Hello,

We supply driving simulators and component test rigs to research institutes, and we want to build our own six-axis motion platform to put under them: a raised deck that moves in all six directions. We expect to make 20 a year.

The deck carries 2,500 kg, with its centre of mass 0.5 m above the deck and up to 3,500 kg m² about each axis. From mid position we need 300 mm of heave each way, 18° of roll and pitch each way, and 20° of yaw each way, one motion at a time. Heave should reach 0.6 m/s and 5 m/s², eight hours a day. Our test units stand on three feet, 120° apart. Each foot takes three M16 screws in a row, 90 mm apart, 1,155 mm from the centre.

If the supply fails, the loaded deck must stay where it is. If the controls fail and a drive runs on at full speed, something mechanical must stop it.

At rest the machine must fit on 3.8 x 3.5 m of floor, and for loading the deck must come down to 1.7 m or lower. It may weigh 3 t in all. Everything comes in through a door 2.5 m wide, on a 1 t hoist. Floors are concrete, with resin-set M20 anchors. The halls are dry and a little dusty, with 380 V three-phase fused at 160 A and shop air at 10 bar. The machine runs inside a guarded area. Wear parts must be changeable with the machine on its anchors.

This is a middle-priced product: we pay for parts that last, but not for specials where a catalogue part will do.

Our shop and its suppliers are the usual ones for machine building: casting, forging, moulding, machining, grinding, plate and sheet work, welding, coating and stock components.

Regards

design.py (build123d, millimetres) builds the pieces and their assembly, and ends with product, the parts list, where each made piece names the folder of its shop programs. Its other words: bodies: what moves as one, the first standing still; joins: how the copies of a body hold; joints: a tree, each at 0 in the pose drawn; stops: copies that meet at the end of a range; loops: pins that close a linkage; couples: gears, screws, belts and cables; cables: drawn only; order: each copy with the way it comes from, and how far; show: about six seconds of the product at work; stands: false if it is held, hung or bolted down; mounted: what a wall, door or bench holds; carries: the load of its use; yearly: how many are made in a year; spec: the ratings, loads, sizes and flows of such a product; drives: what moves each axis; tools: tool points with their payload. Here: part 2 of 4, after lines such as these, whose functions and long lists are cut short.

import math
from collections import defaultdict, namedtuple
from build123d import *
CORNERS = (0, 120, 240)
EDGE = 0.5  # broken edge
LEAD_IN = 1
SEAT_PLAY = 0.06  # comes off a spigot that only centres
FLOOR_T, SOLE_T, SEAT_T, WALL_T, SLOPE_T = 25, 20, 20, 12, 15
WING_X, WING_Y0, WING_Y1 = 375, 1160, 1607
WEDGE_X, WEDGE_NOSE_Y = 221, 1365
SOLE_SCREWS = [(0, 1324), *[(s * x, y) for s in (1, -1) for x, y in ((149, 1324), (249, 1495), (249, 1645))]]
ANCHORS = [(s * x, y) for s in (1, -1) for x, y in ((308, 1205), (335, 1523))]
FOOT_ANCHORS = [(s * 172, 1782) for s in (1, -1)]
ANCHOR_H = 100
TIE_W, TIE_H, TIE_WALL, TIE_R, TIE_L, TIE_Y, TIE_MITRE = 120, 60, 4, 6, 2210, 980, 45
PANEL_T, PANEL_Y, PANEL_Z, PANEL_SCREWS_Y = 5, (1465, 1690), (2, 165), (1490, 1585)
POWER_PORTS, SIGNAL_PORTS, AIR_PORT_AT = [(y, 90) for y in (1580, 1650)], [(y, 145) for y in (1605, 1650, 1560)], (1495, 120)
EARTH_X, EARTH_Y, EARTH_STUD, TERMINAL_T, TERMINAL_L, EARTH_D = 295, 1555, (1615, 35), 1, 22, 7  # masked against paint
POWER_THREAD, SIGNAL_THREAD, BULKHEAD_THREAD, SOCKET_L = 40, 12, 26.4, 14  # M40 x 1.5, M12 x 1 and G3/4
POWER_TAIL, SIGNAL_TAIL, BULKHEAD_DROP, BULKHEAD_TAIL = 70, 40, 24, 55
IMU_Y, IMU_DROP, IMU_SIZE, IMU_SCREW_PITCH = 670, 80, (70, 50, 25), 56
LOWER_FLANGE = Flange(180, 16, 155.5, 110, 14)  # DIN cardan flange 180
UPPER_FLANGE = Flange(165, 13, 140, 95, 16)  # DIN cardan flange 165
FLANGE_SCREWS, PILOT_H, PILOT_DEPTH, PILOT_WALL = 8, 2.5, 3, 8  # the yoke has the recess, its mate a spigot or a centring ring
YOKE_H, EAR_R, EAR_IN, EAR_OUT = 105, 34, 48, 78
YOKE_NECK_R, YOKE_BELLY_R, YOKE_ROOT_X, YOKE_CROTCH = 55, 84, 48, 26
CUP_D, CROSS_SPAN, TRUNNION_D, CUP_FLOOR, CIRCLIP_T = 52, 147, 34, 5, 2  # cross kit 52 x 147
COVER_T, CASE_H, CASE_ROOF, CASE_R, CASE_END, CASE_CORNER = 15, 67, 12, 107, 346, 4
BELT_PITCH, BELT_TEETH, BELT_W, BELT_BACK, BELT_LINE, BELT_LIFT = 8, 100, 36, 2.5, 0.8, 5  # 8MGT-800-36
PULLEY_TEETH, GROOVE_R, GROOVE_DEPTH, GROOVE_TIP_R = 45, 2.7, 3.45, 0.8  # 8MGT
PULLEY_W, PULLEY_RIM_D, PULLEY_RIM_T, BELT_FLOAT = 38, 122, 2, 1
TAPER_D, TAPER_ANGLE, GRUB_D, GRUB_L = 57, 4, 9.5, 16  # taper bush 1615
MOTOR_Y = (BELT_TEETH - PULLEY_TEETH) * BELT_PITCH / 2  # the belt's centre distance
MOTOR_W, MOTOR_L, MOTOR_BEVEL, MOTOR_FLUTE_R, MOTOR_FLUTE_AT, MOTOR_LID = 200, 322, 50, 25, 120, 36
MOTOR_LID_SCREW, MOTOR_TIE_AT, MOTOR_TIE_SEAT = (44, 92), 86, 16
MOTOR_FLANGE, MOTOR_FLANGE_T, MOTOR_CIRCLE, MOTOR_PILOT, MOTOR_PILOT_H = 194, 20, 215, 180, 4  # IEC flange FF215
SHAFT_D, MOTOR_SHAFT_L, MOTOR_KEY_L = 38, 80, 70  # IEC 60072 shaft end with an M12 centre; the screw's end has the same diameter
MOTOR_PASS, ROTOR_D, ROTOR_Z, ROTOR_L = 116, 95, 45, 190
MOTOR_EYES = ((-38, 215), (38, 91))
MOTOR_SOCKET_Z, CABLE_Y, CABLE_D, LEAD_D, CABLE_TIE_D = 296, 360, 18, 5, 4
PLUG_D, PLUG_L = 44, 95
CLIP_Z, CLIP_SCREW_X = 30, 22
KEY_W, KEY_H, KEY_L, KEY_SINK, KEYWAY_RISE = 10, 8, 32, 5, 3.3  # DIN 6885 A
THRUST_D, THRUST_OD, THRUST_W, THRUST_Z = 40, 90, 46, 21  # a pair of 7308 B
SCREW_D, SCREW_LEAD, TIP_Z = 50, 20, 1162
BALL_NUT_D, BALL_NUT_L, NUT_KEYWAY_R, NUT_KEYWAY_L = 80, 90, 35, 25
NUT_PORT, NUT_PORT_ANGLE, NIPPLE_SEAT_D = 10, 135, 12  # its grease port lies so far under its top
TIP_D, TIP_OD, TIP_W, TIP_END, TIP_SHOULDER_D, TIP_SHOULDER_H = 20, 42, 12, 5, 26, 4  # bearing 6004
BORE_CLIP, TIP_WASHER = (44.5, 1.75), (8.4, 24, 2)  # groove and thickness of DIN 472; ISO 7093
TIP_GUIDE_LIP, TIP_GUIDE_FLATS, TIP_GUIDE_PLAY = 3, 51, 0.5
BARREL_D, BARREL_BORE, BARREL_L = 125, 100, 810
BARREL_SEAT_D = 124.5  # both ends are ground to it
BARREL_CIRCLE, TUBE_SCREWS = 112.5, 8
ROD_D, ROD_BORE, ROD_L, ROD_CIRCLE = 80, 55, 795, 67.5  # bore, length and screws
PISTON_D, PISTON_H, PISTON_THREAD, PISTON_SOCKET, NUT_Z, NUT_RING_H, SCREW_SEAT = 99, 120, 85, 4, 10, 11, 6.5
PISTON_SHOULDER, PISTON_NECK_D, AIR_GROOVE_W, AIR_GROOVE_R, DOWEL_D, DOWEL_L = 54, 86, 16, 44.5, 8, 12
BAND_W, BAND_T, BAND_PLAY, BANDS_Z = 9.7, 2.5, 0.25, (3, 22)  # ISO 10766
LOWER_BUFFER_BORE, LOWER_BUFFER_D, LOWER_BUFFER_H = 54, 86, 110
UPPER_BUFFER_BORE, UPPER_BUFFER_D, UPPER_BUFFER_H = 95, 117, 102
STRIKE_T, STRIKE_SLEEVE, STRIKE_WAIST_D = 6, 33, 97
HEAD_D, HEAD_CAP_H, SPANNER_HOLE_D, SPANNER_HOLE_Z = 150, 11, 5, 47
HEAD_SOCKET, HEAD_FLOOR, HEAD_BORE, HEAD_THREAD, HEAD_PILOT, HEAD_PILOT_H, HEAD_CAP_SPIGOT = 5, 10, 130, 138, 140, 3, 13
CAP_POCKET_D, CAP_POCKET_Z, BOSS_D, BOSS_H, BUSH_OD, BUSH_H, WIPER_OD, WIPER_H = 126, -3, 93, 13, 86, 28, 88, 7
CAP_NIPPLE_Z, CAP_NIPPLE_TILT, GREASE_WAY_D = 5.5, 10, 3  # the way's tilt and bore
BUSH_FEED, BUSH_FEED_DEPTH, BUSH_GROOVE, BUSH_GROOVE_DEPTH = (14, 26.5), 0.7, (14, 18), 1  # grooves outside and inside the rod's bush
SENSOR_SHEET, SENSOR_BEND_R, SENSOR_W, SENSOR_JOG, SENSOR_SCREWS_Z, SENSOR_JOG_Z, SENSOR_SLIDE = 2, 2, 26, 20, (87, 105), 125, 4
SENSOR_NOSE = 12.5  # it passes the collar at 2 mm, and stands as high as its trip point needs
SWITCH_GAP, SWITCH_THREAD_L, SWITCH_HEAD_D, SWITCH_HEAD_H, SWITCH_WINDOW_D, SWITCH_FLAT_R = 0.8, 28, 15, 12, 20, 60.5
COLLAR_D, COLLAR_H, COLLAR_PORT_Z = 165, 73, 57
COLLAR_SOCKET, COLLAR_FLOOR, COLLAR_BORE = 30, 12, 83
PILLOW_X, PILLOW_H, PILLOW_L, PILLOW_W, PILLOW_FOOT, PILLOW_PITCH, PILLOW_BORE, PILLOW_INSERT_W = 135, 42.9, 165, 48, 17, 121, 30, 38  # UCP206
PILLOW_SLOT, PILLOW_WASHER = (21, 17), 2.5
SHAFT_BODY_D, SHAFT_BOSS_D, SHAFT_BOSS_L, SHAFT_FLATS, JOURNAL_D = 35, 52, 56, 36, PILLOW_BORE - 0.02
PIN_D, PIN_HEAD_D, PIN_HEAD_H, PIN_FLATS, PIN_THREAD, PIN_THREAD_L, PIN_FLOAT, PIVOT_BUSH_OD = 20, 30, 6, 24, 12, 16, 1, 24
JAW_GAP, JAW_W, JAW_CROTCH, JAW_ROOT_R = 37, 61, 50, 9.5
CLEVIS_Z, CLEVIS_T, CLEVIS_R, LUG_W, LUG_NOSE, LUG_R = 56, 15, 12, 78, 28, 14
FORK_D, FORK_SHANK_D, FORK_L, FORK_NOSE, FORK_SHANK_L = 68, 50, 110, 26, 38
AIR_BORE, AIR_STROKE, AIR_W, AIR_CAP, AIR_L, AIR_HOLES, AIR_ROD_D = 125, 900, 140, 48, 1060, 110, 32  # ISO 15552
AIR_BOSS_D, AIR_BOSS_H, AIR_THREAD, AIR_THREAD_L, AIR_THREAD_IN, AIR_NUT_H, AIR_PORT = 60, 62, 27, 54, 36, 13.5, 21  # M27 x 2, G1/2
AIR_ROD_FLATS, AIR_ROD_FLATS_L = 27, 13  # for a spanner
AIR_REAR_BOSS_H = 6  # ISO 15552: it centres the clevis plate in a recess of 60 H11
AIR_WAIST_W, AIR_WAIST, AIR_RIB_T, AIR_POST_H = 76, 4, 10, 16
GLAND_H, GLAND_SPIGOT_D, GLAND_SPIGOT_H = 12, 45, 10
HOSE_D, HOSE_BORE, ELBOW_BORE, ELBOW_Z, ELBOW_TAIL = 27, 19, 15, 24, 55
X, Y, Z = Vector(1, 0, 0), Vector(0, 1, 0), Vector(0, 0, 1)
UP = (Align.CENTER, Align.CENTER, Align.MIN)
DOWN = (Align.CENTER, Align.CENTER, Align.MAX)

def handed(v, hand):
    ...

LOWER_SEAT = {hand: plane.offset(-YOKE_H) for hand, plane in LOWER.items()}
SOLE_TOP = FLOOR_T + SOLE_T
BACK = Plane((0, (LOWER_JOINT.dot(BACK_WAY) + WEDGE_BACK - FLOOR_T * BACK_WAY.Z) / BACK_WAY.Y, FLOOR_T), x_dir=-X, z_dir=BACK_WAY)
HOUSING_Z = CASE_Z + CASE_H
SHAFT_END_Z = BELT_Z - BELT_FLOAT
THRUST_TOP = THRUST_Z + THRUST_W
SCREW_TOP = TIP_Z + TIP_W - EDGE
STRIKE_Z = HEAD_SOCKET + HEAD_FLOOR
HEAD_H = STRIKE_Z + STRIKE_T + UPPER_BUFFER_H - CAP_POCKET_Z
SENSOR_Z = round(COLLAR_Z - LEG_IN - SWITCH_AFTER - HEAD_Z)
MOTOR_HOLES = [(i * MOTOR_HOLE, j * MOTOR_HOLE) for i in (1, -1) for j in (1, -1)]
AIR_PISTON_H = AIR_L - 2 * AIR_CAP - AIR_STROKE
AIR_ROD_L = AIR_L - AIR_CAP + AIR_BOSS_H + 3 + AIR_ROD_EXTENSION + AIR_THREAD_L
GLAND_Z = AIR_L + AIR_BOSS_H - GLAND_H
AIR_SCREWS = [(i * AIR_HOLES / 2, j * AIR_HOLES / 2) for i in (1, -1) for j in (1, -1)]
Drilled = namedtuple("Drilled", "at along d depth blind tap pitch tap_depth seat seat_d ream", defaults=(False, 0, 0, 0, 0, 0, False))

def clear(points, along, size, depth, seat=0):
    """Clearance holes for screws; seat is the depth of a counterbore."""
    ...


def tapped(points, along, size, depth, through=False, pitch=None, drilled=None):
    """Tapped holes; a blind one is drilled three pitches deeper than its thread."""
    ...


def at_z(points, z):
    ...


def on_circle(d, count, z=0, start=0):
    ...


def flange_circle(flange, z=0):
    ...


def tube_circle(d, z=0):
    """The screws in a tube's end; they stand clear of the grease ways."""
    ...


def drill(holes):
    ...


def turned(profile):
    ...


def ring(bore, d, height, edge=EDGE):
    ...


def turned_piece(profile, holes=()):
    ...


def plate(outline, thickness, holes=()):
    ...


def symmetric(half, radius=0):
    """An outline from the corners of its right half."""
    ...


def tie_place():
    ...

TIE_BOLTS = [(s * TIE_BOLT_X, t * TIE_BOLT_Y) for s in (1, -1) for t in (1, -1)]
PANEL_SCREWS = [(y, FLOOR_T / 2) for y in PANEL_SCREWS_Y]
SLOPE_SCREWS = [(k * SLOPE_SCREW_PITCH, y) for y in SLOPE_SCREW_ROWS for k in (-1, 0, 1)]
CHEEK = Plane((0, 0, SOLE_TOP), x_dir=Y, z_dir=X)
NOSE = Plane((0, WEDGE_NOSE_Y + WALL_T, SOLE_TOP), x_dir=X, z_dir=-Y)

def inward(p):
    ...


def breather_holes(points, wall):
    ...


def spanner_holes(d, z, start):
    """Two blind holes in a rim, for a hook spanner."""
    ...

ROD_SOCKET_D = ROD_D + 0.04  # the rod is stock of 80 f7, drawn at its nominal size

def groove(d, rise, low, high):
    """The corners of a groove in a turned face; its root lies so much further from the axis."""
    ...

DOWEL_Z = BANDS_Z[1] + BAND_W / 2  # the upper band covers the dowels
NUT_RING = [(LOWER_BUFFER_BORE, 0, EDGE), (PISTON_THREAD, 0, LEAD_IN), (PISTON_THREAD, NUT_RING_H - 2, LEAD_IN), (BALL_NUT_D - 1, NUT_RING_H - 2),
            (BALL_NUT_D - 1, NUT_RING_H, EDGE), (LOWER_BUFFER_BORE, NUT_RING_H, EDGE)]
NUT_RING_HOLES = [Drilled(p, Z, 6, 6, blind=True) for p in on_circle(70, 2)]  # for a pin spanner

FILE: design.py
def make_nut_ring():
    """It clamps the ball nut in the piston, and meets the lower buffer."""
    return turned_piece(NUT_RING, NUT_RING_HOLES)


LOWER_BUFFER = ring(LOWER_BUFFER_BORE, LOWER_BUFFER_D, LOWER_BUFFER_H, LEAD_IN)
UPPER_BUFFER = ring(UPPER_BUFFER_BORE, UPPER_BUFFER_D, UPPER_BUFFER_H, LEAD_IN)
STRIKE_RING = [
    (PISTON_NECK_D + 1, -STRIKE_SLEEVE, LEAD_IN), (STRIKE_WAIST_D, -STRIKE_SLEEVE, EDGE), (STRIKE_WAIST_D, -STRIKE_Z - 2), (BARREL_BORE - 0.6, -STRIKE_Z),
    (BARREL_BORE - 0.6, 0), (HEAD_BORE - 0.4, 0, EDGE), (HEAD_BORE - 0.4, STRIKE_T, EDGE), (PISTON_NECK_D + 1, STRIKE_T, EDGE),
]
BUSH_BORE, BUSH_PRESSED_D = ROD_D + 0.12, BUSH_OD + 0.08  # pressed in, it leaves 0.07 to 0.1 round the rod
ROD_BUSH = [
    (BUSH_BORE, 0, EDGE), (BUSH_PRESSED_D, 0, EDGE), *groove(BUSH_PRESSED_D, -BUSH_FEED_DEPTH, *BUSH_FEED), (BUSH_PRESSED_D, BUSH_H, EDGE),
    (BUSH_BORE, BUSH_H, EDGE), *reversed(groove(BUSH_BORE, BUSH_GROOVE_DEPTH, *BUSH_GROOVE)),
]
ROD_BUSH_HOLES = [Drilled(p, inward(p), GREASE_WAY_D, (BUSH_OD - ROD_D) / 2) for p in on_circle(BUSH_OD, 4, sum(BUSH_GROOVE) / 2, 45)]
CLIP_PLAY = 0.1
TIP_GUIDE = [
    (TIP_OD - 6, -TIP_GUIDE_LIP, EDGE), (ROD_BORE - TIP_GUIDE_PLAY, -TIP_GUIDE_LIP, LEAD_IN), (ROD_BORE - TIP_GUIDE_PLAY, TIP_W + TIP_END, LEAD_IN),
    (TIP_OD, TIP_W + TIP_END, EDGE), (TIP_OD, TIP_W + BORE_CLIP[1] + CLIP_PLAY), (BORE_CLIP[0], TIP_W + BORE_CLIP[1] + CLIP_PLAY), (BORE_CLIP[0], TIP_W),
    (TIP_OD, TIP_W), (TIP_OD, 0), (TIP_OD - 6, 0),
]


def make_lower_buffer():
    return turned_piece(LOWER_BUFFER)


def make_upper_buffer():
    return turned_piece(UPPER_BUFFER)


def make_strike_ring():
    """The piston's shoulder lifts it by its sleeve against the upper buffer. The sleeve's waist leaves the breathers open."""
    return turned_piece(STRIKE_RING)


def tip_guide_flats():
    with BuildSketch() as square:
        Rectangle(TIP_GUIDE_FLATS, TIP_GUIDE_FLATS)
    return square.sketch


def make_tip_guide():
    """It rides on a sealed ball bearing, so that it only slides in the rod. Its four flats let the air pass."""
    with BuildPart() as guide:
        turned(TIP_GUIDE)
        extrude(tip_guide_flats(), amount=2 * TIP_W, both=True, mode=Mode.INTERSECT)
    return guide.part


def make_rod_bush():
    """Grease from the head cap's nipple runs round its outer groove, and through four holes into the inner one."""
    return turned_piece(ROD_BUSH, ROD_BUSH_HOLES)


HEAD_THREAD_Z = HEAD_H - HEAD_CAP_SPIGOT
HEAD = [
    (BARREL_SEAT_D, 0, LEAD_IN), (HEAD_D, 0, 2), (HEAD_D, HEAD_H, EDGE), (HEAD_PILOT, HEAD_H, EDGE), (HEAD_PILOT, HEAD_H - HEAD_PILOT_H - EDGE),
    (HEAD_THREAD, HEAD_H - HEAD_PILOT_H - EDGE), (HEAD_THREAD, HEAD_THREAD_Z), (HEAD_THREAD + 0.5, HEAD_THREAD_Z), (HEAD_THREAD + 0.5, HEAD_THREAD_Z - 4),
    (HEAD_BORE, HEAD_THREAD_Z - 4), (HEAD_BORE, STRIKE_Z), (BARREL_BORE + 0.3, STRIKE_Z), (BARREL_BORE + 0.3, HEAD_SOCKET, EDGE), (BARREL_SEAT_D, HEAD_SOCKET),
]
HEAD_HOLES = clear(tube_circle(BARREL_CIRCLE, STRIKE_Z), -Z, 6, HEAD_FLOOR, seat=SCREW_SEAT)
HEAD_SIDE_HOLES = [*tapped([(-HEAD_D / 2, 0, z) for z in SENSOR_SCREWS_Z], X, 5, (HEAD_D - HEAD_BORE) / 2 + EDGE, through=True),
                   *spanner_holes(HEAD_D, SPANNER_HOLE_Z, 90)]


def make_barrel_head():
    return turned_piece(HEAD, [*HEAD_HOLES, *HEAD_SIDE_HOLES])


BUSH_Z = -HEAD_CAP_SPIGOT - BOSS_H
HEAD_CAP = [
    (BUSH_OD, BUSH_Z, EDGE), (BOSS_D, BUSH_Z, LEAD_IN), (BOSS_D, -HEAD_CAP_SPIGOT), (HEAD_THREAD, -HEAD_CAP_SPIGOT, LEAD_IN), (HEAD_THREAD, -HEAD_PILOT_H - 3),
    (HEAD_THREAD - 2.3, -HEAD_PILOT_H - 3), (HEAD_THREAD - 2.3, -HEAD_PILOT_H), (HEAD_PILOT - SEAT_PLAY, -HEAD_PILOT_H, EDGE), (HEAD_PILOT - SEAT_PLAY, 0),
    (HEAD_D, 0, EDGE), (HEAD_D, HEAD_CAP_H, LEAD_IN),
    (WIPER_OD, HEAD_CAP_H, EDGE), (WIPER_OD, HEAD_CAP_H - WIPER_H), (ROD_D + 1, HEAD_CAP_H - WIPER_H), (ROD_D + 1, BUSH_Z + BUSH_H), (BUSH_OD, BUSH_Z + BUSH_H),
]
CAP_WAY = -X.rotate(Axis.Y, -CAP_NIPPLE_TILT)  # down under the wiper's seat to the bush
CAP_NIPPLE = Vector(HEAD_D / 2 + 1, 0, CAP_NIPPLE_Z)
HEAD_CAP_HOLES = [*spanner_holes(HEAD_D, HEAD_CAP_H / 2, 45), *tapped([CAP_NIPPLE], CAP_WAY, 6, 8),
                  Drilled(CAP_NIPPLE, CAP_WAY, GREASE_WAY_D, (HEAD_D - BUSH_OD) / 2 + 3)]


def make_head_cap():
    """It is screwed into the head, seats the upper buffer in a pocket, and carries the rod's bush and wiper, and the bush's grease nipple."""
    with BuildPart() as cap:
        turned(HEAD_CAP)
        with BuildSketch(Plane.XY.offset(CAP_POCKET_Z)):
            Circle(CAP_POCKET_D / 2)
            Circle(BOSS_D / 2, mode=Mode.SUBTRACT)
        extrude(amount=-HEAD_CAP_SPIGOT, mode=Mode.SUBTRACT)
        drill(HEAD_CAP_HOLES)
    return cap.part


# The sensor bracket lies with x up the leg from the head's lower end, and z away from the head. Its slot sets the trip point.
SENSOR_FOOT, SENSOR_TIP, SENSOR_HOLE = SENSOR_SCREWS_Z[0] - 10, SENSOR_Z + SENSOR_SLIDE + 11, 12.4


def make_sensor_bracket():
    t, r = SENSOR_SHEET, SENSOR_BEND_R
    with BuildPart() as bracket:
        with BuildSketch(Plane.XZ) as side:
            Polygon((SENSOR_FOOT, 0), (SENSOR_JOG_Z + t, 0), (SENSOR_JOG_Z + t, SENSOR_JOG), (SENSOR_TIP, SENSOR_JOG), (SENSOR_TIP, SENSOR_JOG + t),
                    (SENSOR_JOG_Z, SENSOR_JOG + t), (SENSOR_JOG_Z, t), (SENSOR_FOOT, t), align=None)
            for x, y, radius in ((t, 0, r + t), (t, SENSOR_JOG, r), (0, SENSOR_JOG + t, r + t), (0, t, r)):
                fillet(side.vertices().sort_by_distance((SENSOR_JOG_Z + x, y, 0))[0], radius)
        extrude(amount=SENSOR_W / 2, both=True)
        with BuildSketch(Plane((SENSOR_Z, 0, SENSOR_JOG))):
            SlotCenterToCenter(2 * SENSOR_SLIDE, SENSOR_HOLE)
        extrude(amount=t, mode=Mode.SUBTRACT)
        drill(clear([(z, 0, 0) for z in SENSOR_SCREWS_Z], Z, 5, t))
    return bracket.part


COLLAR_TOP, COLLAR_SEAT = COLLAR_H + PILOT_H, COLLAR_SOCKET + COLLAR_FLOOR
COLLAR = [
    (ROD_SOCKET_D, 0, LEAD_IN), (COLLAR_D, 0, 2), (COLLAR_D, COLLAR_H, LEAD_IN), (UPPER_FLANGE.pilot - SEAT_PLAY, COLLAR_H),
    (UPPER_FLANGE.pilot - SEAT_PLAY, COLLAR_TOP, EDGE), (COLLAR_BORE, COLLAR_TOP, EDGE), (COLLAR_BORE, COLLAR_SEAT), (ROD_BORE, COLLAR_SEAT),
    (ROD_BORE, COLLAR_SOCKET), (ROD_SOCKET_D, COLLAR_SOCKET),
]
COLLAR_BREATHER = Vector(0, COLLAR_D / 2, COLLAR_PORT_Z)
COLLAR_SCREWS = on_circle(ROD_CIRCLE, TUBE_SCREWS, COLLAR_SEAT)
COLLAR_HOLES = tapped(flange_circle(UPPER_FLANGE, COLLAR_H), -Z, UPPER_FLANGE.screw, 21)
COLLAR_JIG_HOLES = [*clear(COLLAR_SCREWS, -Z, 6, COLLAR_FLOOR), *breather_holes([COLLAR_BREATHER], (COLLAR_D - COLLAR_BORE) / 2 + 1)]


def make_collar():
    """It is screwed on the rod's end, and joins it to the upper yoke. The rod's bore breathes through it."""
    return turned_piece(COLLAR, [*COLLAR_HOLES, *COLLAR_JIG_HOLES])


# ---------------------------------------------------------------- Air cylinder pivots
SHAFT_SHOULDER, SHAFT_END = PILLOW_X - PILLOW_INSERT_W / 2, PILLOW_X + PILLOW_INSERT_W / 2
SHAFT_HALF = [(SHAFT_BOSS_D, SHAFT_BOSS_L / 2, LEAD_IN), (SHAFT_BODY_D, SHAFT_BOSS_L / 2, -2), (SHAFT_BODY_D, SHAFT_SHOULDER, EDGE),
              (JOURNAL_D, SHAFT_SHOULDER), (JOURNAL_D, SHAFT_END, LEAD_IN), (0, SHAFT_END)]
CROSS_SHAFT = [*[(c[0], -c[1], *c[2:]) for c in reversed(SHAFT_HALF)], *SHAFT_HALF]
CROSS_SHAFT_HOLES = [Drilled(Y * SHAFT_FLATS / 2, -Y, PIVOT_BUSH_OD, SHAFT_FLATS, ream=True)]


def make_cross_shaft():
    with BuildPart() as shaft:
        turned(CROSS_SHAFT)
        Box(2 * SHAFT_BOSS_D, SHAFT_FLATS, 2 * SHAFT_END, mode=Mode.INTERSECT)
        drill(CROSS_SHAFT_HOLES)
    return shaft.part


PIVOT_BUSH = ring(PIN_D + 0.09, PIVOT_BUSH_OD + 0.06, SHAFT_FLATS)  # pressed in, it leaves 0.06 round the pin
PIN_L = JAW_W + PIN_FLOAT  # the nut seats on the pin's shoulder, and leaves the jaws free
PIVOT_PIN = [(0, -PIN_HEAD_H), (PIN_HEAD_D, -PIN_HEAD_H, LEAD_IN), (PIN_HEAD_D, 0, EDGE), (PIN_D - 0.03, 0), (PIN_D - 0.03, PIN_L, EDGE),
             (PIN_THREAD - 3, PIN_L), (PIN_THREAD - 3, PIN_L + 4),
             (PIN_THREAD, PIN_L + 4), (PIN_THREAD, PIN_L + 4 + PIN_THREAD_L, 1.5), (0, PIN_L + 4 + PIN_THREAD_L)]
PIN_GREASE = [*tapped([-Z * PIN_HEAD_H], Z, 6, 9, drilled=PIN_HEAD_H + JAW_W / 2 + 2), Drilled(Vector(PIN_D / 2, 0, JAW_W / 2), -X, 3, PIN_D)]


def make_pivot_bush():
    return turned_piece(PIVOT_BUSH)


def make_pivot_pin():
    with BuildPart() as pin:
        turned(PIVOT_PIN)
        Box(2 * PIN_HEAD_D, PIN_FLATS, 4 * PIN_L, mode=Mode.INTERSECT)
        drill(PIN_GREASE)
    return pin.part


JAW_HOLES = [Drilled(Y * JAW_W / 2, -Y, PIN_D, JAW_W, ream=True)]
CLEVIS_HOLES = clear(at_z(AIR_SCREWS, 0), Z, 12, CLEVIS_T)
LUG_HOLES = [Drilled(Z * WALL_T, -Z, PIN_D, WALL_T, ream=True)]


def clevis_outline():
    with BuildSketch() as outline:
        RectangleRounded(AIR_W, AIR_W, CLEVIS_R)
    return outline.sketch


def make_clevis_plate():
    with BuildPart() as clevis:
        extrude(clevis_outline(), amount=CLEVIS_T, dir=Z)
        with Locations((0, 0, CLEVIS_T)):
            Hole(AIR_BOSS_D / 2, AIR_REAR_BOSS_H + EDGE)
        drill(CLEVIS_HOLES)
    return clevis.part


def lug_outline():
    with BuildSketch() as outline:
        add(symmetric([(LUG_W / 2, -LUG_NOSE), (LUG_W / 2, CLEVIS_Z)]))
        fillet(outline.vertices().group_by(Axis.Y)[0], LUG_R)
    return outline.sketch


def make_clevis_lug():
    return plate(lug_outline(), WALL_T, LUG_HOLES)


FORK_THREAD_L = AIR_THREAD_IN + 6
FORK = [
    (0, -FORK_NOSE), (FORK_D, -FORK_NOSE, 8), (FORK_D, FORK_L - FORK_SHANK_L - 9), (FORK_SHANK_D, FORK_L - FORK_SHANK_L), (FORK_SHANK_D, FORK_L, 2),
    (AIR_THREAD, FORK_L),
    (AIR_THREAD, FORK_L - FORK_THREAD_L), (AIR_THREAD - 2, FORK_L - FORK_THREAD_L), (AIR_THREAD - 2, FORK_L - FORK_THREAD_L - 6),
    (0, FORK_L - FORK_THREAD_L - 6),
]


def fork_slot():
    """It runs on past the fork's nose."""
    with BuildSketch(Plane.YZ) as slot:
        with Locations((0, JAW_CROTCH)):
            RectangleRounded(JAW_GAP, JAW_CROTCH + FORK_NOSE + 2 * JAW_ROOT_R, JAW_ROOT_R, align=(Align.CENTER, Align.MAX))
    return slot.sketch


def make_rod_fork():
    with BuildPart() as fork:
        turned(FORK)
        Box(2 * FORK_D, JAW_W, 3 * FORK_L, mode=Mode.INTERSECT)
        extrude(fork_slot(), amount=FORK_D, both=True, mode=Mode.SUBTRACT)
        drill(JAW_HOLES)
    return fork.part


# ---------------------------------------------------------------- Bought pieces
SOCKET_HEAD = {5: (8.5, 4), 6: (10, 5), 8: (13, 6), 10: (16, 8), 12: (18, 10), 14: (21, 12), 16: (24, 14)}


def hexagon(across, z, height, mode=Mode.ADD):
    with BuildSketch(Plane.XY.offset(z)) as outline:
        RegularPolygon(across / 2, 6, major_radius=False)
    extrude(outline.sketch, amount=height, mode=mode)


def make_cap_screw(d, length):
    head, key = SOCKET_HEAD[d]
    with BuildPart() as screw:
        turned([(0, -length), (d, -length), (d, 0), (head, 0), (head, d), (0, d)])
        hexagon(key, 0.45 * d, d, Mode.SUBTRACT)
    return screw.part


def make_tie_bolt():
    with BuildPart() as bolt:
        Cylinder(6, 25, align=DOWN)
        hexagon(18, 0, 7.5)
    return bolt.part


def make_nut(d, across, height, collar=0):
    with BuildPart() as nut:
        hexagon(across, 0, height)
        if collar:
            Cylinder(0.47 * across, height + collar, align=UP)
        Hole(d / 2)
    return nut.part


def make_washer(bore, d, t):
    return turned_piece([(bore, 0), (d, 0), (d, t), (bore, t)])


def make_anchor_stud():
    """It goes on into the floor, set in resin; it is drawn from the floor up"""
    return turned_piece([(0, -ANCHOR_H), (20, -ANCHOR_H, 0.6), (20, 0), (0, 0)])


def make_yoke(flange):
    """A forged flange yoke; its eyes lie along y."""
    eye, belly = YOKE_H, YOKE_H - 20
    with BuildPart() as fork:
        with BuildSketch(Plane.XZ):
            with BuildLine():
                Spline((YOKE_NECK_R + 3, flange.t), (YOKE_NECK_R + 2, flange.t + 12), (YOKE_BELLY_R - 12, belly - 26), (YOKE_BELLY_R, eye),
                       (YOKE_BELLY_R - 10, eye + EAR_R + 2))
                Polyline((YOKE_BELLY_R - 10, eye + EAR_R + 2), (0, eye + EAR_R + 2), (0, flange.t), (YOKE_NECK_R + 3, flange.t))
            make_face()
        revolve(axis=Axis.Z)
        with BuildSketch(Plane.XZ):
            with BuildLine():
                TangentArc((EAR_R, eye), (YOKE_ROOT_X, flange.t), tangent=(0, -1))
                TangentArc((-EAR_R, eye), (-YOKE_ROOT_X, flange.t), tangent=(0, -1))
                ThreePointArc((EAR_R, eye), (0, eye + EAR_R), (-EAR_R, eye))
                Line((-YOKE_ROOT_X, flange.t), (YOKE_ROOT_X, flange.t))
            make_face()
        extrude(amount=EAR_OUT, both=True, mode=Mode.INTERSECT)
        with BuildSketch(Plane.YZ):
            with Locations((0, YOKE_CROTCH + eye)):
                RectangleRounded(2 * EAR_IN, 2 * eye, EAR_IN - 2)
        extrude(amount=YOKE_BELLY_R, both=True, mode=Mode.SUBTRACT)
    head = SOCKET_HEAD[flange.screw][0]
    with BuildPart() as yoke:
        add(fork.part)
        with Locations(*flange_circle(flange, flange.t)):
            Cylinder(head / 2 + 1, eye - EAR_R - flange.t + 6, align=UP, mode=Mode.SUBTRACT)
        turned([(0, PILOT_DEPTH), (flange.pilot, PILOT_DEPTH), (flange.pilot, 0, EDGE), (flange.d, 0, EDGE), (flange.d, flange.t, 1.5), (0, flange.t)])
        drill(clear(flange_circle(flange), Z, flange.screw, flange.t))
        with Locations(Plane((0, 0, eye), z_dir=Y)):
            Cylinder(CUP_D / 2, 2 * YOKE_BELLY_R, mode=Mode.SUBTRACT)
        for s in (1, -1):
            with Locations(Plane((0, s * CROSS_SPAN / 2, eye), z_dir=Y * s)):
                Cylinder(CUP_D / 2 + 1.5, CIRCLIP_T, align=UP, mode=Mode.SUBTRACT)
    return yoke.part


def make_cross():
    end = CROSS_SPAN / 2 - CUP_FLOOR - 0.05
    arm = turned_piece([(0, -end), (TRUNNION_D - 0.06, -end, LEAD_IN), (TRUNNION_D - 0.06, 6 - EAR_IN), (CUP_D - 6, 6 - EAR_IN, 2), (CUP_D - 6, EAR_IN - 6, 2),
                        (TRUNNION_D - 0.06, EAR_IN - 6), (TRUNNION_D - 0.06, end, LEAD_IN), (0, end)])
    with BuildPart() as cross:
        Cylinder(EAR_R - 2, CUP_D - 2)
        chamfer(cross.edges().filter_by(GeomType.CIRCLE), 6)
        with Locations(Plane.XZ, Plane.YZ):
            add(arm)
    return cross.part


def make_needle_cup():
    """Drawn as one with the circlip behind it"""
    top, clip = CROSS_SPAN / 2, CUP_D + 3
    return turned_piece([(TRUNNION_D, EAR_IN - 5), (CUP_D, EAR_IN - 5), (CUP_D, top), (clip, top), (clip, top + CIRCLIP_T), (CUP_D - 7, top + CIRCLIP_T),
                         (CUP_D - 7, top), (0, top),
                         (0, top - CUP_FLOOR), (TRUNNION_D, top - CUP_FLOOR)])


def make_motor():
    """Its flange face is z = 0; brake and encoder sit under the rear lid."""
    with BuildPart() as motor:
        with BuildSketch(Plane.XY.offset(MOTOR_FLANGE_T)) as body:
            Rectangle(MOTOR_W, MOTOR_W)
            chamfer(body.vertices(), MOTOR_BEVEL)
            with PolarLocations(MOTOR_FLUTE_AT, 4, start_angle=45):
                Circle(MOTOR_FLUTE_R, mode=Mode.SUBTRACT)
        extrude(amount=MOTOR_L - MOTOR_FLANGE_T)
        chamfer(motor.faces().sort_by(Axis.Z)[-1].edges(), 3)
        with BuildSketch(Plane.XY.offset(MOTOR_L - MOTOR_LID)):
            Rectangle(MOTOR_W + 2, MOTOR_W + 2)
            Rectangle(MOTOR_W - 3, MOTOR_W - 3, mode=Mode.SUBTRACT)
        extrude(amount=2, mode=Mode.SUBTRACT)
        with Locations((0, 0, MOTOR_L - MOTOR_TIE_SEAT)):  # the four screws that tie it together, sunk in the lid's corners
            with PolarLocations(MOTOR_TIE_AT, 4, start_angle=45):
                Cylinder(11, MOTOR_TIE_SEAT, align=UP, mode=Mode.SUBTRACT)
                add(make_cap_screw(10, 5))
        with Locations((0, 0, MOTOR_L)):  # the lid's own screws
            with GridLocations(2 * MOTOR_LID_SCREW[0], 2 * MOTOR_LID_SCREW[1], 2, 2):
                Cylinder(4, 3, align=UP)
        with BuildSketch():
            RectangleRounded(MOTOR_FLANGE, MOTOR_FLANGE, 16)
        extrude(amount=MOTOR_FLANGE_T)
        Cylinder(MOTOR_PILOT / 2, MOTOR_PILOT_H, align=DOWN)
        with Locations((0, 0, -MOTOR_PILOT_H)):
            Cylinder(22.55, MOTOR_L - MOTOR_LID, align=UP, mode=Mode.SUBTRACT)
        with Locations((0, 0, ROTOR_Z - 2)):
            Cylinder(ROTOR_D / 2 + 1, ROTOR_L + 4, align=UP, mode=Mode.SUBTRACT)
        drill([*clear(at_z(MOTOR_HOLES, 0), Z, 12, MOTOR_FLANGE_T), *tapped([(x, MOTOR_W / 2, z) for x, z in MOTOR_EYES], -Y, 8, 15)])
    return motor.part


KEY_Z = SHAFT_END_Z + PULLEY_W / 2


def key_seat(z, length, mode):
    with BuildSketch(Plane((SHAFT_D / 2 - KEY_SINK, 0, z), x_dir=Z, z_dir=X)) as outline:
        SlotOverall(length, KEY_W)
    extrude(outline.sketch, amount=KEY_H, mode=mode)


def make_motor_rotor():
    top = MOTOR_L - MOTOR_LID - MOTOR_PILOT_H - 0.1
    with BuildPart() as rotor:
        turned([(0, -MOTOR_SHAFT_L), (SHAFT_D, -MOTOR_SHAFT_L, LEAD_IN), (SHAFT_D, 0), (45, 0), (45, ROTOR_Z), (ROTOR_D, ROTOR_Z),
                (ROTOR_D, ROTOR_Z + ROTOR_L), (45, ROTOR_Z + ROTOR_L), (45, top), (0, top)])
        key_seat(-MOTOR_SHAFT_L / 2, MOTOR_KEY_L, Mode.ADD)
        drill(tapped([Z * -MOTOR_SHAFT_L], Z, 12, 28))
    return rotor.part


PULLEY_R = PULLEY_TEETH * BELT_PITCH / math.pi / 2 - BELT_LINE
TAPER_TOP_D = TAPER_D - 2 * PULLEY_W * math.tan(math.radians(TAPER_ANGLE))
GRUB_SCREWS = on_circle(TAPER_D - 2, 2, start=90)


def make_pulley(rim_z):
    """A stock pulley. The two have their rims on opposite sides, and guide the belt between them."""
    with BuildSketch() as teeth:
        Circle(PULLEY_R)
        with PolarLocations(PULLEY_R - GROOVE_DEPTH + GROOVE_R, PULLEY_TEETH):
            Circle(GROOVE_R, mode=Mode.SUBTRACT)
        fillet([v for v in teeth.vertices() if abs(Vector(v).length - PULLEY_R) < 0.01], GROOVE_TIP_R)
    with BuildPart() as wheel:
        extrude(teeth.sketch, amount=PULLEY_W, dir=Z)
        with BuildSketch(Plane.XY.offset(rim_z)):
            Circle(PULLEY_RIM_D / 2)
            Circle(PULLEY_R - 10, mode=Mode.SUBTRACT)
        extrude(amount=PULLEY_RIM_T)
        Cone(TAPER_D / 2, TAPER_TOP_D / 2, PULLEY_W, align=UP, mode=Mode.SUBTRACT)
        with Locations(*GRUB_SCREWS):
            Cylinder(GRUB_D / 2, GRUB_L + 4, align=UP, mode=Mode.SUBTRACT)
    return wheel.part

def make_taper_bush():
    """It is slit and keyed. Two grub screws draw it into the pulley's taper and so shut it on the shaft; they are drawn as one with it"""
    with BuildPart() as bush:
        turned([(SHAFT_D, 0), (TAPER_D, 0), (TAPER_TOP_D, PULLEY_W), (SHAFT_D, PULLEY_W, EDGE)])
        Box(SHAFT_D / 2 + KEYWAY_RISE, KEY_W, PULLEY_W, align=(Align.MIN, Align.CENTER, Align.MIN), mode=Mode.SUBTRACT)
        Box(TAPER_D, 2, PULLEY_W, align=(Align.MAX, Align.CENTER, Align.MIN), mode=Mode.SUBTRACT)
        with Locations(*GRUB_SCREWS):
            Cylinder(GRUB_D / 2, GRUB_L, align=UP)
        with BuildSketch():
            with Locations(*GRUB_SCREWS):
                RegularPolygon(GRUB_D / 4, 6, major_radius=False)
        extrude(amount=5, mode=Mode.SUBTRACT)
    return bush.part


SOCKET_DROP = 38


def make_motor_socket():
    """An angled M40 socket; its origin is where it turns down."""
    reach, end = CABLE_Y - MOTOR_Y - MOTOR_W / 2, -SOCKET_DROP - SOCKET_L + 2
    with BuildPart() as socket:
        with Locations(Plane((0, -reach, 0), x_dir=X, z_dir=Y)):
            Box(42, 42, 5, align=UP)
            Cylinder(16, reach, align=UP)
        turned([(0, end), (POWER_THREAD, end), (POWER_THREAD, -SOCKET_DROP), (PLUG_D - 7, -SOCKET_DROP), (PLUG_D - 7, 19, 3), (0, 19)])
    return socket.part


def make_plug(d, length, thread, cable):
    """A keyed plug with its coupling nut at z = 0; the cable leaves toward +z."""
    nut, body = 0.3 * length, 0.8 * d
    return turned_piece([(thread, 0), (d, 0, EDGE), (d, nut, EDGE), (body, nut), (body, 0.75 * length), (body + 2, 0.75 * length), (body + 2, length, 1.5),
                         (cable, length), (cable, length - 3),
                         (0, length - 3), (0, SOCKET_L - 1), (thread, SOCKET_L - 1)])


def panel_nose(thread):
    """What passes the connector plate: room for the nut, and for the plug from the cabinet."""
    return PANEL_T + 6 + SOCKET_L + thread // 10


def make_coupler(thread, tail, cable):
    """A keyed cable coupler that a nut holds in the connector plate; its shoulder is z = 0, and the cable leaves toward -z."""
    nose, body = panel_nose(thread), min(thread + 2, PLUG_D - 6)
    return turned_piece([(0, 3 - tail), (cable, 3 - tail), (cable, -tail), (body, -tail, 1.5), (body, -4), (thread + 6, -4), (thread + 6, 0), (thread, 0),
                         (thread, nose, EDGE), (0.8 * thread, nose), (0.8 * thread, nose - SOCKET_L), (0, nose - SOCKET_L)])


def make_eye_bolt():
    with BuildPart() as eye:
        turned([(0, -13), (8, -13, 0.6), (8, 0), (20, 0), (18, 6), (0, 6)])
        with Locations((0, 0, 18)):
            Torus(14, 4, rotation=(90, 0, 0))
    return eye.part


def make_cable_clip():
    """A P-clip round the cable, which runs along z; its tab lies on y = 0."""
    out = CABLE_Y - CASE_END
    with BuildPart() as clip:
        with BuildSketch():
            with Locations((0, out)):
                Circle(out)
            Rectangle(CLIP_SCREW_X + 8, 3, align=(Align.MIN, Align.MIN))
            with Locations((0, out)):
                Circle(CABLE_D / 2, mode=Mode.SUBTRACT)
        extrude(amount=8, both=True)
        drill(clear([(CLIP_SCREW_X, 0, 0)], Y, 6, 3))
    return clip.part


def make_belt():
    """Its teeth are drawn on the two free runs"""
    with BuildPart() as belt:
        with BuildSketch():
            with Locations((0, MOTOR_Y / 2)):
                SlotCenterToCenter(MOTOR_Y, 2 * (PULLEY_R + BELT_BACK), rotation=90)
                SlotCenterToCenter(MOTOR_Y, 2 * PULLEY_R, rotation=90, mode=Mode.SUBTRACT)
                with GridLocations(2 * (PULLEY_R - GROOVE_DEPTH + GROOVE_R), BELT_PITCH, 2, int(MOTOR_Y / BELT_PITCH) - 6):
                    Circle(GROOVE_R - 0.1)
        extrude(amount=BELT_W)
    return belt.part


TIP_HOLE = tapped([Z * SCREW_TOP], -Z, 8, 25)


def make_ball_screw():
    """Rolled and hardened, with its ends machined by its supplier; z is the leg's. The ball track is left plain"""
    seat, track_end = HOUSING_Z + THRUST_TOP, TIP_Z - TIP_SHOULDER_H
    with BuildPart() as screw:
        turned([(0, SHAFT_END_Z), (SHAFT_D, SHAFT_END_Z, LEAD_IN), (SHAFT_D, HOUSING_Z + 2), (THRUST_D, HOUSING_Z + 2, EDGE), (THRUST_D, seat),
                (SCREW_D, seat, EDGE), (SCREW_D, track_end, LEAD_IN), (TIP_SHOULDER_D, track_end), (TIP_SHOULDER_D, TIP_Z), (TIP_D, TIP_Z),
                (TIP_D, SCREW_TOP, LEAD_IN), (0, SCREW_TOP)])
        drill(TIP_HOLE)
        key_seat(KEY_Z, KEY_L, Mode.SUBTRACT)
    return screw.part


NUT_NIPPLE = on_circle(BALL_NUT_D - 2, 1, BALL_NUT_L - NUT_PORT, NUT_PORT_ANGLE)[0]
NUT_PORT_HOLE = tapped([NUT_NIPPLE], inward(NUT_NIPPLE), 6, 7, through=True, drilled=(BALL_NUT_D - SCREW_D) / 2)


def make_ball_nut():
    with BuildPart() as nut:
        turned(ring(SCREW_D + 0.1, BALL_NUT_D - 0.02, BALL_NUT_L, LEAD_IN))
        with BuildSketch(*[Plane(p, x_dir=Z, z_dir=-inward(p)) for p in on_circle(2 * NUT_KEYWAY_R, 2, DOWEL_Z - NUT_Z)]):
            SlotOverall(NUT_KEYWAY_L, DOWEL_D + 0.04)
        extrude(amount=DOWEL_L, mode=Mode.SUBTRACT)
        drill([*NUT_PORT_HOLE, Drilled(NUT_NIPPLE, -inward(NUT_NIPPLE), NIPPLE_SEAT_D, 2)])
    return nut.part


def make_dowel():
    return turned_piece([(0, 0), (DOWEL_D, 0, 0.8), (DOWEL_D, DOWEL_L, 0.8), (0, DOWEL_L)])


def make_parallel_key():
    with BuildPart() as key:
        key_seat(0, KEY_L, Mode.ADD)
    return key.part


def race(bore, d, width, outer):
    """One ring of a ball bearing or of a matched pair, with half the room of its balls. The balls' open way for grease isn't drawn"""
    mid, gap, land, side = (bore + d) / 2, 0.05, 0.3 * (d - bore), min(6, width / 3)
    if outer:
        return turned_piece([(d - land, 0), (d, 0, EDGE), (d, width, EDGE), (d - land, width), (d - land, width - 2), (mid + gap, width - 2),
                             (mid + gap, width - side), (mid + 4 + gap, width - side),
                             (mid + 4 + gap, side), (mid + gap, side), (mid + gap, 2), (d - land, 2)])
    return turned_piece([(bore, 0, EDGE), (bore + land, 0), (bore + land, 2), (mid - gap, 2), (mid - gap, side + gap), (mid + 4 - gap, side + gap),
                         (mid + 4 - gap, width - side - gap), (mid - gap, width - side - gap),
                         (mid - gap, width - 2), (bore + land, width - 2), (bore + land, width), (bore, width, EDGE)])


def split_ring(bore, d, height, gap):
    with BuildPart() as band:
        add(make_washer(bore, d, height))
        Box(d, gap, 3 * height, align=(Align.MIN, Align.CENTER, Align.CENTER), mode=Mode.SUBTRACT)
    return band.part


def make_bore_circlip():
    """Its lugs aren't drawn"""
    return split_ring(BORE_CLIP[0] - 8.2, BORE_CLIP[0], BORE_CLIP[1], 10)


def make_lock_nut(thread, d, height):
    """A slotted nut with a nylon ring that locks it; it bears at z = 0."""
    with BuildPart() as nut:
        turned([(thread, 0), (d - 9, 0), (d, 2.5), (d, height, EDGE), (thread, height)])
        with PolarLocations(d / 2, 4):
            Box(5, 6, 3 * height, mode=Mode.SUBTRACT)
    return nut.part


def make_lip_seal(bore, d, height):
    """Drawn solid, with its lip as it lies on the shaft"""
    return turned_piece([(bore + 2, 0), (d, 0, EDGE), (d, height), (bore + 2, height), (bore, height - 2), (bore, height - 3)])


def make_guide_band():
    """A split ring that clips into its groove, and stays there while the barrel goes on."""
    return split_ring(BARREL_BORE - 2 * BAND_T - BAND_PLAY, BARREL_BORE - BAND_PLAY, BAND_W - 0.2, 2)


def make_grease_nipple():
    with BuildPart() as nipple:
        turned([(0, -5.5), (6, -5.5), (6, 0), (4, 4), (6.5, 6.5), (4, 9), (0, 9)])
        hexagon(9, 0, 3)
    return nipple.part


def make_funnel_nipple():
    """Its head lies in a window of the piston's neck."""
    with BuildPart() as nipple:
        turned([(0, -5), (6, -5), (6, 0), (0, 0)])
        hexagon(7, 0, 3)
        with Locations((0, 0, 3)):
            Cone(1, 2.5, 2, align=DOWN, mode=Mode.SUBTRACT)
    return nipple.part


def make_grease_relief():
    with BuildPart() as valve:
        turned([(0, -5.5), (6, -5.5), (6, 4), (5, 4), (5, 7), (0, 7)])
        hexagon(10, 0, 4)
    return valve.part


def make_breather():
    """Its pores are drawn as one passage"""
    with BuildPart() as breather:
        turned([(0, -6), (10, -6), (10, 0), (11, 0), (9, 7), (0, 7)])
        hexagon(12, 0, 3)
        Cylinder(3.5, 20, mode=Mode.SUBTRACT)
    return breather.part


def make_earth_terminal():
    """A crimped ring terminal; its lead leaves along y."""
    with BuildPart() as terminal:
        with BuildSketch():
            Circle(6)
            Rectangle(7, TERMINAL_L, align=(Align.CENTER, Align.MIN))
            Circle(3.2, mode=Mode.SUBTRACT)
        extrude(amount=TERMINAL_T)
        with Locations(Plane((0, TERMINAL_L, TERMINAL_T + EARTH_D / 2), z_dir=-Y)):
            Cylinder(EARTH_D / 2 + EDGE, 10, align=UP)
    return terminal.part


def make_home_sensor():
    """An M12 inductive switch with its angled plug; its nose points to -z from the bracket's outer face."""
    with BuildPart() as sensor:
        turned([(0, -SENSOR_NOSE), (12, -SENSOR_NOSE, 0.6), (12, 0), (17, 0), (17, 6), (13, 6), (13, 18), (15, 18), (15, 40, 2), (0, 40)])
        with Locations(Plane((0, 0, 32), z_dir=-X)):
            Cylinder(5.5, 24, align=UP)
    return sensor.part


def make_end_switch():
    """A flush M12 inductive switch, with its face on z = 0. It is sure of steel up to 1.6 mm; the piston's land passes it at 0.8, neck and rod at 7 or more.
    A Y-piece on it takes in the home sensor's lead; both are drawn as one"""
    top = SWITCH_THREAD_L + SWITCH_HEAD_H
    return turned_piece([(0, 0), (12, 0, 0.6), (12, SWITCH_THREAD_L), (SWITCH_HEAD_D, SWITCH_THREAD_L), (SWITCH_HEAD_D, top, 1.5), (0, top)])


def make_pillow_block():
    """Its foot is on z = 0, its bore along x. The insert's spherical seat is drawn straight"""
    with BuildPart() as block:
        with BuildSketch():
            RectangleRounded(PILLOW_W, PILLOW_L, 8)
            with GridLocations(0, PILLOW_PITCH, 1, 2):
                SlotOverall(*PILLOW_SLOT, rotation=90, mode=Mode.SUBTRACT)
        extrude(amount=PILLOW_FOOT)
        with BuildSketch(Plane.YZ):
            with Locations((0, PILLOW_H)):
                Circle(41)
            Polygon((-45, PILLOW_FOOT), (45, PILLOW_FOOT), (40.5, PILLOW_H + 6), (-40.5, PILLOW_H + 6), align=None)
        extrude(amount=16, both=True)
        with Locations(Plane((0, 0, PILLOW_H), z_dir=X)):
            Cylinder(26, PILLOW_W, mode=Mode.SUBTRACT)
            Cylinder(31, 19, mode=Mode.SUBTRACT)
        with Locations(Pos(0, 0, PILLOW_H) * Rot(-45, 0, 0) * Pos(0, 0, 40)):
            Cylinder(3.5, 11, align=UP)  # its grease nipple
    return block.part


def make_pillow_insert():
    """It slips on against the shaft's shoulder. The two grub screws that lock it aren't drawn"""
    end = PILLOW_INSERT_W / 2
    return turned_piece([(PILLOW_BORE, -end, EDGE), (41, -end, EDGE), (41, -12), (51.9, -12), (51.9, -9.45), (61.9, -9.45), (61.9, 9.45), (51.9, 9.45),
                         (51.9, 12), (41, 12), (41, end, EDGE), (PILLOW_BORE, end, EDGE)])


def make_air_cylinder():
    with BuildPart() as cylinder:
        with BuildSketch():
            Circle(AIR_W / 2 - 3)
            with Locations(*AIR_SCREWS):
                Circle(11)
            Rectangle(AIR_HOLES * math.sqrt(2), 16, rotation=45)
            Rectangle(AIR_HOLES * math.sqrt(2), 16, rotation=-45)
        extrude(amount=AIR_L)
        for z in (0, AIR_L - AIR_CAP):
            with BuildSketch(Plane.XY.offset(z)):
                RectangleRounded(AIR_W, AIR_W, 15)
                with PolarLocations(AIR_W / 2, 3, start_angle=180, angular_range=270):
                    RectangleRounded(2 * AIR_WAIST, AIR_WAIST_W, AIR_WAIST - 1, mode=Mode.SUBTRACT)
            extrude(amount=AIR_CAP)
        Cylinder(AIR_BOSS_D / 2 - 0.1, AIR_REAR_BOSS_H, align=DOWN)
        with Locations(*at_z(AIR_SCREWS, AIR_L)):
            Cylinder(11, AIR_POST_H, align=UP)
        with Locations(*at_z(AIR_SCREWS, AIR_L + AIR_POST_H)):
            Hole(6, 10)
        with Locations(Pos(0, 0, AIR_L) * Rot(0, 0, 45), Pos(0, 0, AIR_L) * Rot(0, 0, -45)):
            Box(AIR_HOLES * math.sqrt(2) - 16, AIR_RIB_T, AIR_POST_H - 6, align=UP)
        with Locations(*[Plane((30, AIR_W / 2, z), z_dir=Y) for z in (AIR_CAP / 2, AIR_L - AIR_CAP / 2)]):
            Hole(4, 2)  # its cushioning screws
        turned([(0, AIR_L), (AIR_W - 30, AIR_L), (AIR_BOSS_D + 4, AIR_L + 14), (AIR_BOSS_D, AIR_L + 14), (AIR_BOSS_D, GLAND_Z), (GLAND_SPIGOT_D, GLAND_Z),
                (GLAND_SPIGOT_D, GLAND_Z - GLAND_SPIGOT_H), (0, GLAND_Z - GLAND_SPIGOT_H)])
        with Locations((0, 0, AIR_CAP)):
            Cylinder(AIR_BORE / 2, AIR_L - 2 * AIR_CAP, align=UP, mode=Mode.SUBTRACT)
            Cylinder(AIR_ROD_D / 2 + 0.04, AIR_L + AIR_BOSS_H, align=UP, mode=Mode.SUBTRACT)
        drill([*tapped(at_z(AIR_SCREWS, 0), Z, 12, 22), Drilled(Vector(0, 0, AIR_CAP), -Z, 18, AIR_CAP / 2 + 9),
               *tapped([(0, AIR_W / 2, AIR_CAP / 2)], -Y, AIR_PORT, 14, through=True, pitch=1.814, drilled=AIR_W / 2),
               *tapped([(0, AIR_W / 2, AIR_L - AIR_CAP / 2)], -Y, AIR_PORT, 14, through=True, pitch=1.814, drilled=32),
               Drilled(Vector(0, 44, AIR_L - AIR_CAP), Z, 18, AIR_CAP / 2)])
    return cylinder.part


def make_air_gland():
    bore = AIR_ROD_D + 0.1
    return turned_piece([(bore, -GLAND_SPIGOT_H), (GLAND_SPIGOT_D, -GLAND_SPIGOT_H, EDGE), (GLAND_SPIGOT_D, 0), (AIR_BOSS_D, 0),
                         (AIR_BOSS_D, GLAND_H, LEAD_IN), (bore, GLAND_H, EDGE)])


def make_air_rod():
    shoulder = AIR_ROD_L - AIR_THREAD_L
    with BuildPart() as rod:
        turned([(0, 0), (AIR_BORE - 0.1, 0, 2), (AIR_BORE - 0.1, AIR_PISTON_H, 2), (AIR_ROD_D, AIR_PISTON_H), (AIR_ROD_D, shoulder, EDGE),
                (AIR_THREAD, shoulder), (AIR_THREAD, AIR_ROD_L, 1.5), (0, AIR_ROD_L)])
        with Locations(*[(0, s * AIR_ROD_D / 2, shoulder) for s in (1, -1)]):
            Box(AIR_ROD_D, AIR_ROD_D - AIR_ROD_FLATS - 0.1, AIR_ROD_FLATS_L, align=DOWN, mode=Mode.SUBTRACT)
    return rod.part


def hose_elbow(thread, nose, z, tail, bore):
    """Its thread points to -z; its hose is crimped on, and leaves along x."""
    body = HOSE_D + 5
    with BuildPart() as elbow:
        turned([(0, -nose), (thread, -nose, 0.6), (thread, 0), (body, 0), (body, z + body / 2 + 2, 2), (0, z + body / 2 + 2)])
        with Locations(Plane((0, 0, z), z_dir=X)):
            Cylinder(body / 2 - 1, tail, align=UP)
        drill([Drilled(Z * -nose, Z, bore, nose + z + bore / 2 + 1), Drilled(Vector(tail, 0, z), -X, bore + 1, tail)])
    return elbow.part


def make_air_elbow():
    return hose_elbow(AIR_PORT, 10, ELBOW_Z, ELBOW_TAIL, ELBOW_BORE)


def make_air_bulkhead():
    return hose_elbow(BULKHEAD_THREAD, panel_nose(BULKHEAD_THREAD), BULKHEAD_DROP, BULKHEAD_TAIL, HOSE_BORE)


def make_silencer():
    """Its pores are drawn as one passage"""
    return turned_piece([(ELBOW_BORE, -10), (AIR_PORT, -10), (AIR_PORT, 0), (25, 0), (25, 6), (22, 6), (19, 14), (ELBOW_BORE, 14)])


def make_imu():
    with BuildPart() as imu:
        Box(*IMU_SIZE, align=UP)
        fillet(imu.edges().filter_by(Axis.Z), 4)
        with Locations(Plane((0, -IMU_SIZE[1] / 2, IMU_SIZE[2] / 2), z_dir=-Y)):
            Cylinder(6, SOCKET_L - 2, align=UP)
        drill(clear([(s * IMU_SCREW_PITCH / 2, 0, IMU_SIZE[2]) for s in (1, -1)], -Z, 5, IMU_SIZE[2]))
    return imu.part


# ---------------------------------------------------------------- Where every copy goes, and in which order
places, bodies, joins = defaultdict(list), defaultdict(list, base=[]), []
joints, stops, loops, couples, drives, cables, flows, anchored, wound_in = [], [], [], [], [], [], [], [], {}
FLIP = Rot(180, 0, 0)
PANEL_SIDE = dict(zip(CORNERS, (-1, 1, -1)))  # toward the cabinet
FLANGE_SCREW = {LOWER_FLANGE: "Screw M14x30", UPPER_FLANGE: "Screw M16x30"}
# How the cables hang at each corner; x counts toward the connector plate. Each pair is the nearer and the farther leg.
CLOSE_LOOPS = ([(95, 1728, 321), (82, 1679, 237), (151, 1592, 194), (202, 1570, 162), (257, 1577, 105)],
               [(-140, 1762, 330), (-95, 1737, 267), (-29, 1636, 242), (51, 1622, 214), (130, 1694, 160), (182, 1701, 132)])
WIDE_LOOPS = ([(171, 1790, 384), (151, 1787, 288), (144, 1760, 237), (148, 1721, 209), (193, 1606, 169)],
              [(-161, 1806, 322), (-101, 1815, 239), (-8, 1829, 201), (65, 1812, 142), (139, 1764, 115), (185, 1724, 99)])
CABLE_LOOPS = dict(zip(CORNERS, (WIDE_LOOPS, CLOSE_LOOPS, WIDE_LOOPS)))
HOSE_LOOP = [(192, 1205, 194), (309, 1227, 164), (360, 1323, 129)]
LOWER_JOINT_UNIT = "cardan joint, DIN flange 180, cross 52 x 147 in sealed needle cups"
UPPER_JOINT_UNIT = "cardan joint, DIN flange 165, cross 52 x 147 in sealed needle cups"


def put(piece, body, *locations):
    first = len(places[piece])
    places[piece] += locations
    names = [f"{piece}-{first + k + 1}" for k in range(len(locations))]
    bodies[body] += names
    return names


def point(frame, *p):
    return [round(v, 3) for v in (frame * Pos(Vector(*p))).position]


def way(frame, v):
    return [round(c, 6) for c in (frame * Pos(v)).position - frame.position]


def standing(frame, points, up):
    return [frame * Plane(Vector(p), z_dir=up).location for p in points]


def step(names, frame, side, travel):
    return {"put": names, "from": way(frame, side), "travel": travel}


def fit(piece, body, frame, side, travel):
    """One copy, which comes from a side of its own frame."""
    return step(put(piece, body, frame), frame, side, travel)


def fasten(piece, body, frame, points, up, travel=120):
    return step(put(piece, body, *standing(frame, points, up)), frame, up, travel)


def fasten_radially(piece, body, frame, points):
    return [fasten(piece, body, frame, [p], -inward(p), 60) for p in points]


def group(name, steps, frame, side, travel):
    return [{"group": name, "steps": steps}, step(["@" + name], frame, side, travel)]


def join(kind, one, *others):
    joins.extend([one["put"][0], name, kind] for other in others for name in other["put"])


def hinge(name, on, moves, frame, axis, swing=None):
    joints.append({"name": name, "type": "hinge", "on": on, "moves": moves, "at": point(frame, 0, 0, 0), "axis": way(frame, axis),
                   **({"range": [-swing, swing]} if swing else {})})


def close_loop(between, frame, axis, span):
    """A pin in its two bearings."""
    loops.extend({"between": between, "at": point(frame, axis * (s * span / 2)), "axis": way(frame, axis)} for s in (1, -1))


def cable(d, finish, *through):
    """Each stop is a body, a frame, a point and, where the cable is held, its heading; elsewhere it hangs in a smooth curve."""
    points = [Vector(point(frame, p)) for _, frame, p, *_ in through]
    headings = [way(frame, held[0]) if held else way(Location(), (points[k + 1] - points[k - 1]).normalized()) for k,
                (_, frame, _, *held) in enumerate(through)]
    cables.append({"d": d, "finish": finish, "through": [[stop[0], list(p), heading] for stop, p, heading in zip(through, points, headings)]})


def hanging(angle, points, beside=0):
    """The points of a hanging loop, or of a thin lead that lies beside it."""
    spots = [handed(Vector(p), PANEL_SIDE[angle]) for p in points]
    ways = [spots[min(k + 1, len(spots) - 1)] - spots[max(k - 1, 0)] for k in range(len(spots))]
    outer_side = handed(X / 2 + Y, PANEL_SIDE[angle])
    return [("base", Rot(0, 0, angle), p + w.cross(outer_side).cross(w).normalized() * beside) for p, w in zip(spots, ways)]


def cable_tie(p, along, beside):
    """Once round a motor's cable at p and the lead beside it; it is drawn as a cord"""
    frame = Plane(p, x_dir=along.cross(beside - p).cross(along), z_dir=along).location * Pos(LEAD_D / 2, 0, 0)
    a, b = (CABLE_D + LEAD_D + CABLE_TIE_D) / 2, (CABLE_D + CABLE_TIE_D) / 2
    cable(CABLE_TIE_D, "black plastic", *[("base", frame, (a * v.X, b * v.Y, 0), Z.cross(v)) for v in (X, Y, -X, -Y, X)])


def port(angle, spot):
    """On the connector plate's inner face: z points out to the cabinet, and x to the middle of the machine."""
    side = PANEL_SIDE[angle]
    return Rot(0, 0, angle) * Plane((side * WING_X, *spot), x_dir=-Y, z_dir=X * side).location


def connector_plate(angle):
    at, side = Rot(0, 0, angle), PANEL_SIDE[angle]
    panel_at = at * Plane((side * (WING_X + PANEL_T / 2) - PANEL_T / 2, 0, 0), x_dir=Y, z_dir=X).location
    signals = SIGNAL_PORTS if angle == CORNERS[0] else SIGNAL_PORTS[:2]
    stud = port(angle, EARTH_STUD) * Plane((0, 0, 0), x_dir=Y, z_dir=-Z).location
    earth = at * Pos(side * EARTH_X, EARTH_Y, FLOOR_T) * Rot(0, 0, -90 * side)
    lead_end = (0, TERMINAL_L, TERMINAL_T + EARTH_D / 2)
    cable(EARTH_D, "#7ab829 rubber", ("base", earth, lead_end, Y), ("base", stud, lead_end, -Y))
    bench = [fit("Connector plate", "base", panel_at, Y, 100), fit("Earth terminal", "base", stud, Z, 60),
             fasten("Screw M6x20", "base", stud, [Z * TERMINAL_T], Z, 60), fit("Earth nut", "base", port(angle, EARTH_STUD) * Pos(0, 0, PANEL_T), Z, 60)]
    for piece, nut, spots, tail in (("Power coupler", "Coupler nut", POWER_PORTS, 60), ("Signal coupler", "Sensor nut", signals, 60)):
        bench += [step(put(piece, "base", *[port(angle, p) for p in spots]), at, X * -side, tail),
                  step(put(nut, "base", *[port(angle, p) * Pos(0, 0, PANEL_T) for p in spots]), at, X * side, 60)]
    air = port(angle, AIR_PORT_AT)
    bench += [fit("Air bulkhead", "base", air * FLIP, Z, 60), fit("Bulkhead nut", "base", air * Pos(0, 0, PANEL_T), Z, 60)]
    return [
        fit("Earth terminal", "base", earth, Z, 250), fasten("Screw M6x10", "base", earth, [Z * TERMINAL_T], Z, 250),
        *group(f"connectors {angle}", bench, at, X * side, 200),
        step(put("Screw M8x25", "base", *[port(angle, p) * Pos(0, 0, PANEL_T) for p in PANEL_SCREWS]), at, X * side, 100),
    ]


def base_corner(angle):
    at, name = Rot(0, 0, angle), f"corner {angle}"
    back_at, floor = at * BACK.location, at * Pos(0, 0, FLOOR_T)
    sole = fit("Sole", "base", floor, Z, 100)
    back = step(put("Back plate", "base", back_at), at, Y, 200)
    cheeks = step(put("Cheek", "base", *[at * Pos(x, 0, 0) * CHEEK.location for x in (WEDGE_X - WALL_T, -WEDGE_X)]), at, -Y, 450)
    nose = step(put("Nose", "base", at * NOSE.location), at, Z, 250)
    seats = [fit(f"Lower seat {side}", "base", at * LOWER_SEAT[hand].location, Z, 250) for side, hand in (("right", 1), ("left", -1))]
    join("weld", sole, back, cheeks, nose, *seats)  # MAG fillet and bevel welds
    join("weld", back, cheeks, *seats)
    join("weld", *seats)
    foot, slope = fit("Outrigger foot", "base", at, Z, 100), step(put("Slope plate", "base", back_at), at, Z, 100)
    join("weld", foot, slope)
    studs = [*ANCHORS, *FOOT_ANCHORS]
    ground, anchors = fit("Corner plate", "base", at, Z, 100), fasten("Anchor stud", "base", at, at_z(studs, ANCHOR_H), Z, 250)
    anchored.extend([*ground["put"], *anchors["put"]])
    return [
        ground,
        *group(f"{name} bracket", [sole, back, cheeks, nose, *seats], at, Z, 300),
        fasten("Screw M16x40", "base", at, at_z(SOLE_SCREWS, SOLE_TOP), Z, 250),
        *group(f"{name} outrigger", [foot, slope], at, Y, 300),
        fasten("Screw M16x30", "base", back_at, at_z(SLOPE_SCREWS, SLOPE_T), Z, 250),
        anchors,
        fasten("Washer M20", "base", at, at_z(studs, FLOOR_T), Z, 250),
        fasten("Nut M20", "base", at, at_z(studs, FLOOR_T + 3), Z, 250),
    ]


def tie(angle):
    at = Rot(0, 0, angle) * tie_place()
    inside = TIE_WALL - TIE_H / 2
    return [fit("Tie", "base", at, Z, 250), fasten("Washer M12", "base", at, at_z(TIE_BOLTS, inside), Z, 250),
            fasten("Tie bolt", "base", at, at_z(TIE_BOLTS, inside + 2.5), Z, 250)]
